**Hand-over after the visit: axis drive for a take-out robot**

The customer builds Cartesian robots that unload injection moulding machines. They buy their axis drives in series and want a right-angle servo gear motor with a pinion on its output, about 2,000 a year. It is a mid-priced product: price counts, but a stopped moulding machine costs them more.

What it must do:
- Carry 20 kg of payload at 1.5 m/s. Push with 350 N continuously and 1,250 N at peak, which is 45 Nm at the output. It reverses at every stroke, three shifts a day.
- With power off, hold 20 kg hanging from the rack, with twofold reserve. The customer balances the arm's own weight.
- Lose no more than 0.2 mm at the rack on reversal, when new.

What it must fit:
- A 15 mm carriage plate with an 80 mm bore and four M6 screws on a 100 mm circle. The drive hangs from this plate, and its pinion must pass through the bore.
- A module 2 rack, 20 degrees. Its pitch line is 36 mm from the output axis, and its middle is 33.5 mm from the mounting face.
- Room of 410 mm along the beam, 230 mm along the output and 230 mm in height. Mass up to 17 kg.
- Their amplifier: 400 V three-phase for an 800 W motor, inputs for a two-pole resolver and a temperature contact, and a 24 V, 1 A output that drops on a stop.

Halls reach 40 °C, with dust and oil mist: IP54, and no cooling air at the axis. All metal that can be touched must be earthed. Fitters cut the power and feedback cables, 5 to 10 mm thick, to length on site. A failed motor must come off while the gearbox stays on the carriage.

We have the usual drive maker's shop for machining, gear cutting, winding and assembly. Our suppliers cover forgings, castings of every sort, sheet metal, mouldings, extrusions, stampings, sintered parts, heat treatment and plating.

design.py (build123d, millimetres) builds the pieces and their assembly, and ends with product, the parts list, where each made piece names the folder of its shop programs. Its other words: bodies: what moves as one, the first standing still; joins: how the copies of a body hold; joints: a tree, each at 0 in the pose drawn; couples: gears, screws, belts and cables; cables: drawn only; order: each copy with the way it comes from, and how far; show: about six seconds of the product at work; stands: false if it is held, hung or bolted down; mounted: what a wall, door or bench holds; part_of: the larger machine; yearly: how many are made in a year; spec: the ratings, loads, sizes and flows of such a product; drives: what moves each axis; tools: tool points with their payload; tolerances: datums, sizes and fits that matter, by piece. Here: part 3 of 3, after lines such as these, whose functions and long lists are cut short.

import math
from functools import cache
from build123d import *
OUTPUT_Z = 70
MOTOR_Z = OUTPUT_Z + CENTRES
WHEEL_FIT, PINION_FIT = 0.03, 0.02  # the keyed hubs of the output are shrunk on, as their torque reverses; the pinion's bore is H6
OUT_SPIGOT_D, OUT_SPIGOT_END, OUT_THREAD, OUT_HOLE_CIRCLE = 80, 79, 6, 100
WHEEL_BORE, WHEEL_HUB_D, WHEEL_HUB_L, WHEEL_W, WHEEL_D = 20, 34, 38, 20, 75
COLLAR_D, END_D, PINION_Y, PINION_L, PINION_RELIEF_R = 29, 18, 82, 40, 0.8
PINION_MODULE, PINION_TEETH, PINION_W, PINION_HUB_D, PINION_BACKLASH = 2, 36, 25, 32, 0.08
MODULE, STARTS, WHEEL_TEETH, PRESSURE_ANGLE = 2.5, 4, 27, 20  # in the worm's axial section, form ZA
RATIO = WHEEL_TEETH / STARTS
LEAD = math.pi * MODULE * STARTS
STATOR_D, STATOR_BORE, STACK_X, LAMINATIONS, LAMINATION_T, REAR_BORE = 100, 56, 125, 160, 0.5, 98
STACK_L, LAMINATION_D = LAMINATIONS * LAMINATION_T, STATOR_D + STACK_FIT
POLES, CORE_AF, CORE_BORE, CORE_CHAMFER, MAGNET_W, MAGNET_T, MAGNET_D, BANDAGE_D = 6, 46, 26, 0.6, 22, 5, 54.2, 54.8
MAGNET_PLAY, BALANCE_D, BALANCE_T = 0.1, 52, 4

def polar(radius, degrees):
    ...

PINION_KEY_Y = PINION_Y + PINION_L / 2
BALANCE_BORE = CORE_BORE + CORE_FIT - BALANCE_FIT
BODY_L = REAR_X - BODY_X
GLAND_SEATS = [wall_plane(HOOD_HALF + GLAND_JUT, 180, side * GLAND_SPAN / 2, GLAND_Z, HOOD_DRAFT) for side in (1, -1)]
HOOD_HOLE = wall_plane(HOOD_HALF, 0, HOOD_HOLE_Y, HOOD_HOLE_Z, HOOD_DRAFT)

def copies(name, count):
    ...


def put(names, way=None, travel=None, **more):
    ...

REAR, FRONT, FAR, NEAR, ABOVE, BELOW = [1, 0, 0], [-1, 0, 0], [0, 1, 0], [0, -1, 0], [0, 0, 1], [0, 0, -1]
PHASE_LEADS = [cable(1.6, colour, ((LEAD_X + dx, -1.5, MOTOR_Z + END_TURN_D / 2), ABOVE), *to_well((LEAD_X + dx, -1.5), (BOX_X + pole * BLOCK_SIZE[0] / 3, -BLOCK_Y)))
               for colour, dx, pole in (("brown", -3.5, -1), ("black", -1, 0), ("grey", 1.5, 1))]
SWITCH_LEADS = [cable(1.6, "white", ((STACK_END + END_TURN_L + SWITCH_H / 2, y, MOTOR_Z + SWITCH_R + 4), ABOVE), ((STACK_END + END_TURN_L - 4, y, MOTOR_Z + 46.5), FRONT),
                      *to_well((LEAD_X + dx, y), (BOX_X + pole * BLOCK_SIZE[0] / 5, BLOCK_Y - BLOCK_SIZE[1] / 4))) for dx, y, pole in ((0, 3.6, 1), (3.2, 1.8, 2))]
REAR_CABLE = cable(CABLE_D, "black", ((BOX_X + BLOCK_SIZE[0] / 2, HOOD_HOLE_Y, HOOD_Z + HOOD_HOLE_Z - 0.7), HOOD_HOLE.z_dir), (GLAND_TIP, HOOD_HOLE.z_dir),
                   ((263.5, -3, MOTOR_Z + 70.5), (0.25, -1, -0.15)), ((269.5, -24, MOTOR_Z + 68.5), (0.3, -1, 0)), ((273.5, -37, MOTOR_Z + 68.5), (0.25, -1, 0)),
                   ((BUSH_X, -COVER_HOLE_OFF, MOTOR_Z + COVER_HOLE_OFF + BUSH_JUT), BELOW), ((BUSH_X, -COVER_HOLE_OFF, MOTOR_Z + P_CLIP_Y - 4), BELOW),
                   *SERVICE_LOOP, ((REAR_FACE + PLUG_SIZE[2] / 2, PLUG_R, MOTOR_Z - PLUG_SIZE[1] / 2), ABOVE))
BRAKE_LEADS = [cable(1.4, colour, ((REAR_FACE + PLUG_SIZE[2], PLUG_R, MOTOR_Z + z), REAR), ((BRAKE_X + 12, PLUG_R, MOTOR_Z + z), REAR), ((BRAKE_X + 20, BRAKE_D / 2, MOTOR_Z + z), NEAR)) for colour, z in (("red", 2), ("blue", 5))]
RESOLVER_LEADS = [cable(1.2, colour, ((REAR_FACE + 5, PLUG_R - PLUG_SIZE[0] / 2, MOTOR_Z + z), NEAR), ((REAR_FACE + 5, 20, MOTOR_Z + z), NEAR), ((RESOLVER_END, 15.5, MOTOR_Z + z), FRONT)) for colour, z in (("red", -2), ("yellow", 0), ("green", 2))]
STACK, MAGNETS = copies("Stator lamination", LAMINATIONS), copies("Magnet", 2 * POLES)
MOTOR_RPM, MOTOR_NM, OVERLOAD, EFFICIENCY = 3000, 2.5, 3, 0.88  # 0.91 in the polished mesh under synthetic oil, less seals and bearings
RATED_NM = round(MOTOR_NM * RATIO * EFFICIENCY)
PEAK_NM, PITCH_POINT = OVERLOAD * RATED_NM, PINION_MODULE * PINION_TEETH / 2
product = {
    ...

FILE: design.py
    # Screws, resolver nut and tie rods are set with thread-locking compound, but for the earth, base and hood screws, which carry the earth; that isn't listed as a join
    "joins": [
        *[[f"Bearing {number} inner-1", shaft, "press"] for number, shaft in ((6203, "Output shaft-1"), (6005, "Output shaft-1"), (3005, "Rotor shaft-1"), (6202, "Rotor shaft-1"))],
        ["Lip seal-1", "Output flange-1", "press"], ["Motor seal-1", "Bearing retainer-1", "press"], ["End cap-1", "Gear housing-1", "press"],
        ["Circlip 40-1", "Gear housing-1", "snap"], ["Circlip 10-1", "Rotor shaft-1", "snap"],
        ["Worm-1", "Rotor shaft-1", "press"],
        *[[name, "Output shaft-1", "press"] for name in ("Worm wheel-1", "Pinion-1")],  # shrunk on over their keys, the wheel at 200 C and the pinion at 160 C
        *[[name, "Rotor shaft-1", "press"] for name in ("Rotor core-1", *copies("Balance ring", 2))],  # shrunk on at 250 C before the magnets are bonded
        *[[name, "Rotor core-1", "glue"] for name in MAGNETS], *[["Rotor bandage-1", name, "glue"] for name in MAGNETS],
        *[[a, b, "glue"] for a, b in zip(STACK, STACK[1:])],  # bonding varnish between the laminations
        *[[name, "Motor body-1", "press"] for name in (*STACK, "Stator pin-1")],  # the body is shrunk on the stack at 160 C
        ["Winding-1", STACK[0], "glue"], ["Thermal switch-1", "Winding-1", "glue"],  # impregnating resin, in every slot along the stack
        ["Cable bush-1", "Rear cover-1", "press"], ["Lead bush-1", "Motor body-1", "press"],
    ],
    "joints": [
        {"name": "output", "type": "hinge", "on": "frame", "moves": "output", "at": [0, 0, OUTPUT_Z], "axis": FAR},
        {"name": "rotor", "type": "hinge", "on": "frame", "moves": "rotor", "at": [STACK_X, 0, MOTOR_Z], "axis": REAR},
    ],
    # The rotor's worm drives the wheel; the couple is written from the output, which is the controller's axis
    "couples": [{"follows": "rotor", "drive": "output", "ratio": -RATIO, "between": ["Worm-1", "Worm wheel-1"], "starts": STARTS}],
    "drives": [{"joint": "output", "by": ["Winding-1", "Rotor core-1"], "rated": RATED_NM, "peak": PEAK_NM, "speed": round(6 * MOTOR_RPM / RATIO), "brake": True}],
    # The rack of the robot carries the payload; its largest, 20 kg, hangs on the pinion's pitch circle here
    "tools": [{"on": "Pinion-1", "at": [PITCH_POINT, PINION_Y + PINION_L - PINION_W / 2, OUTPUT_Z], "payload_kg": 20}],
    # Rails, all from the amplifier in the robot's cabinet, which fuses them, and whose stop circuit takes off torque and brake supply:
    #   motor: three phases, 400 V, 1.8 A rated, 5.4 A peak; near gland, power terminal, three phase leads
    #   earth: the base's screw; then six bare pads on bare spot faces of the body, and toothed washers under base and hood screws, whose dry threads are in the body; bare faces and spigots to shields and housing
    #   brake: 24 V DC, 0.8 A, from the amplifier's brake output; signal terminal, rear cable, plug, two brake leads
    #   resolver: 7 V 10 kHz, 50 mA, with sine and cosine back to the feedback input; far gland, signal terminal, rear cable, plug, three twisted pairs
    #   thermal switch: 24 V, 10 mA, to the amplifier's temperature input; signal terminal, two leads; cap and sleeves part it safely from the 400 V winding
    # The rear cable's eight cores and their slack at the terminal aren't drawn, and each twisted pair is one lead
    "cables": [*PHASE_LEADS, *SWITCH_LEADS, REAR_CABLE, *BRAKE_LEADS, *RESOLVER_LEADS],
    "order": [
        {"group": "output shaft", "steps": [
            put("Output shaft-1"), put("Wheel key-1", ABOVE, 20), put("Worm wheel-1", NEAR, 70), put("Wheel spacer-1", NEAR, 30),
            put(["Bearing 6203 inner-1", "Bearing 6203 outer-1"], NEAR, 20), put(["Bearing 6005 inner-1", "Bearing 6005 outer-1"], FAR, 90), put("Shim 47-1", FAR, 80)]},
        {"group": "output flange", "steps": [put("Output flange-1"), put("Flange O-ring-1", NEAR, 15)]},
        {"group": "retainer", "steps": [put("Bearing retainer-1"), put("Motor seal-1", REAR, 15), put("Retainer O-ring-1", FRONT, 20)]},
        {"group": "front shield", "steps": [put("Front shield-1"), put("Shield O-ring-1", FRONT, 30), put("Front O-ring-1", REAR, 15)]},
        # Rings and core first, then magnets and bandage; the rotor is balanced before its bearings go on
        # The motor seal lies above the oil and behind the sealed 3005: its lip and hollow get 2 cm3 of synthetic grease before the retainer goes on
        {"group": "rotor", "steps": [
            put("Rotor shaft-1"), put("Balance ring-1", REAR, 160), put("Rotor core-1", REAR, 160), put("Balance ring-2", REAR, 80),
            *[put(name, [0, *polar(1, 90 + 360 * k / POLES)], 15) for k, name in enumerate(MAGNETS)], put("Rotor bandage-1", in_place="wound"),
            put(["Bearing 6202 inner-1", "Bearing 6202 outer-1"], REAR, 70), put("@retainer", FRONT, 125), put(["Bearing 3005 inner-1", "Bearing 3005 outer-1"], FRONT, 100), put("Thrust nut-1", FRONT, 85),
            put("@front shield", FRONT, 125), put(copies("Retainer screw", 4), FRONT, 55),
            put("Worm key-1", FAR, 15), put("Worm-1", FRONT, 45), put("End washer-2", FRONT, 10), put("Lock washer-2", FRONT, 10), put("Worm screw-1", FRONT, 25)]},
        {"group": "stator stack", "steps": [put(STACK[0]), *[put(name, REAR, 5) for name in STACK[1:]], put("Winding-1", in_place="wound"), put("Thermal switch-1", REAR, 15)]},
        {"group": "rear shield", "steps": [put("Rear shield-1"), put("Rear O-ring-1", FRONT, 15)]},
        # The motor is closed, phased and tested by itself; a fixture holds the shaft by both ends while the magnets enter the stator
        {"group": "motor", "steps": [
            put("Motor body-1"), put("@stator stack", FRONT, 150), put("Stator pin-1", ABOVE, 15),  # the shrinking fixture clocks the notch under the pin's hole
            put("@rotor", FRONT, 200), put(copies("Front screw", 2), FRONT, 20), put("Wave washer-1", REAR, 60), put("@rear shield", REAR, 70),
            put(copies("Shield washer", 2), REAR, 15), put(copies("Shield screw", 2), REAR, 30),
            put(["Resolver stator-1", "Resolver rotor-1"], REAR, 50), put("Resolver nut-1", REAR, 30), put(copies("Resolver clamp", 3), REAR, 15), put(copies("Clamp screw", 3), REAR, 20),
            put("Feedback plug-1", REAR, 20), put("Plug screw-1", REAR, 20),
            put("Brake key-1", FAR, 10), put(["Brake body-1", "Brake rotor-1"], REAR, 30), put(copies("Brake screw", 3), REAR, 45), put("Circlip 10-1", REAR, 20)]},
        {"group": "rear cover", "steps": [put("Rear cover-1"), put("Cable bush-1", BELOW, 15), put("Cable clip-1", FRONT, 40), put("Clip screw-1", FRONT, 45)]},
        {"group": "hood", "steps": [put("Terminal hood-1"), put(copies("Gland ring", 2), list(GLAND_SEATS[0].z_dir), 10), put(copies("Cable gland", 2), list(GLAND_SEATS[0].z_dir), 20), put("Hood gland-1", list(HOOD_HOLE.z_dir), 15)]},
        put("Gear housing-1"), put("Circlip 40-1", NEAR, 20), put("Shim 40-1", FAR, 90), put("@output shaft", FAR, 120), put("@output flange", FAR, 110),
        put(copies("Flange screw", 4), FAR, 55), put("Lip seal-1", FAR, 70),
        # The pinion goes on while the cap's bore is open, so that an anvil backs the shaft
        put("Pinion key-1", ABOVE, 20), put("Pinion-1", FAR, 50), put("End washer-1", FAR, 15), put("Lock washer-1", FAR, 10), put("Pinion screw-1", FAR, 25), put("End cap-1", NEAR, 20),
        put("@motor", path=[[1.5 * LEAD, 0, 0], [80, 0, 0]], lead=LEAD, at=[0, 0, MOTOR_Z]),  # the worm screws into the wheel
        put(copies("Tie rod", 4), REAR, 190), put(copies("Rod washer", 4), REAR, 20), put(copies("Rod nut", 4), REAR, 20),
        put("Cover gasket-1", REAR, 50), put("@rear cover", REAR, 50), put(copies("Cover screw", 4), REAR, 55),
        put("Box gasket-1", ABOVE, 15), put("Terminal base-1", ABOVE, 15), put("Lead bush-1", ABOVE, 20), put(copies("Toothed washer", 2), ABOVE, 10), put(copies("Base screw", 2), ABOVE, 20), put(["Power terminal-1", "Signal terminal-1"], ABOVE, 15),
        put(copies("Terminal screw", 4), ABOVE, 25), put("Earth washer-1", ABOVE, 20), put("Spring washer-1", ABOVE, 20), put("Earth screw-1", ABOVE, 25),
        put("Box gasket-2", ABOVE, 25), put("@hood", ABOVE, 30), put(copies("Toothed washer", 6)[2:], ABOVE, 30), put(copies("Hood screw", 4), ABOVE, 45),
        # 0.3 l of synthetic VG 220 goes in through the breather's hole; the oil isn't drawn
        put("Breather-1", NEAR, 25),
    ],
    "tolerances": {  # the shrink fits stay tight at running heat
        "Output shaft": {"features": [{"at": [-(WHEEL_BORE + WHEEL_FIT) / 2, 0, 0], "size": "js5"}, {"at": [-(END_D + PINION_FIT) / 2, 0, PINION_KEY_Y], "size": "js5"}]},
        "Worm wheel": {"features": [{"at": [-WHEEL_BORE / 2, 0, 0], "size": "JS6"}]},
        "Motor body": {"features": [{"at": [-STATOR_D / 2, 0, BODY_L / 2], "size": [-0.025, 0.01]}]},  # K7
        "Stator lamination": {"features": [{"at": [-LAMINATION_D / 2, 0, LAMINATION_T / 2], "size": [0, 0.1]}]},  # the die is cut at the low limit and wears larger
        "Balance ring": {"features": [{"at": [-BALANCE_BORE / 2, 0, BALANCE_T / 2], "size": "H7"}]},
    },
    "show": [{"move": {"output": 360}, "seconds": 3}, {"move": {"output": 0}, "seconds": 3}],
    "stands": False,
    "mounted": ["Output flange-1"],
    "part_of": "Cartesian robot",
    "spec": {
        "size": [366, 207, 209], "volts": 400, "watts": 800, "ip": 54,
        "grams": 14000,
        "mates": [["Output flange-1", f"PCD {OUT_HOLE_CIRCLE}"]],
        "loads": [{"joint": "output", "newton_metres": PEAK_NM},
                  {"on": "Pinion-1", "newtons": round(1000 * PEAK_NM / PITCH_POINT), "way": REAR, "at": [0, PINION_Y + PINION_L - PINION_W / 2, OUTPUT_Z - PITCH_POINT]}],
    },
}
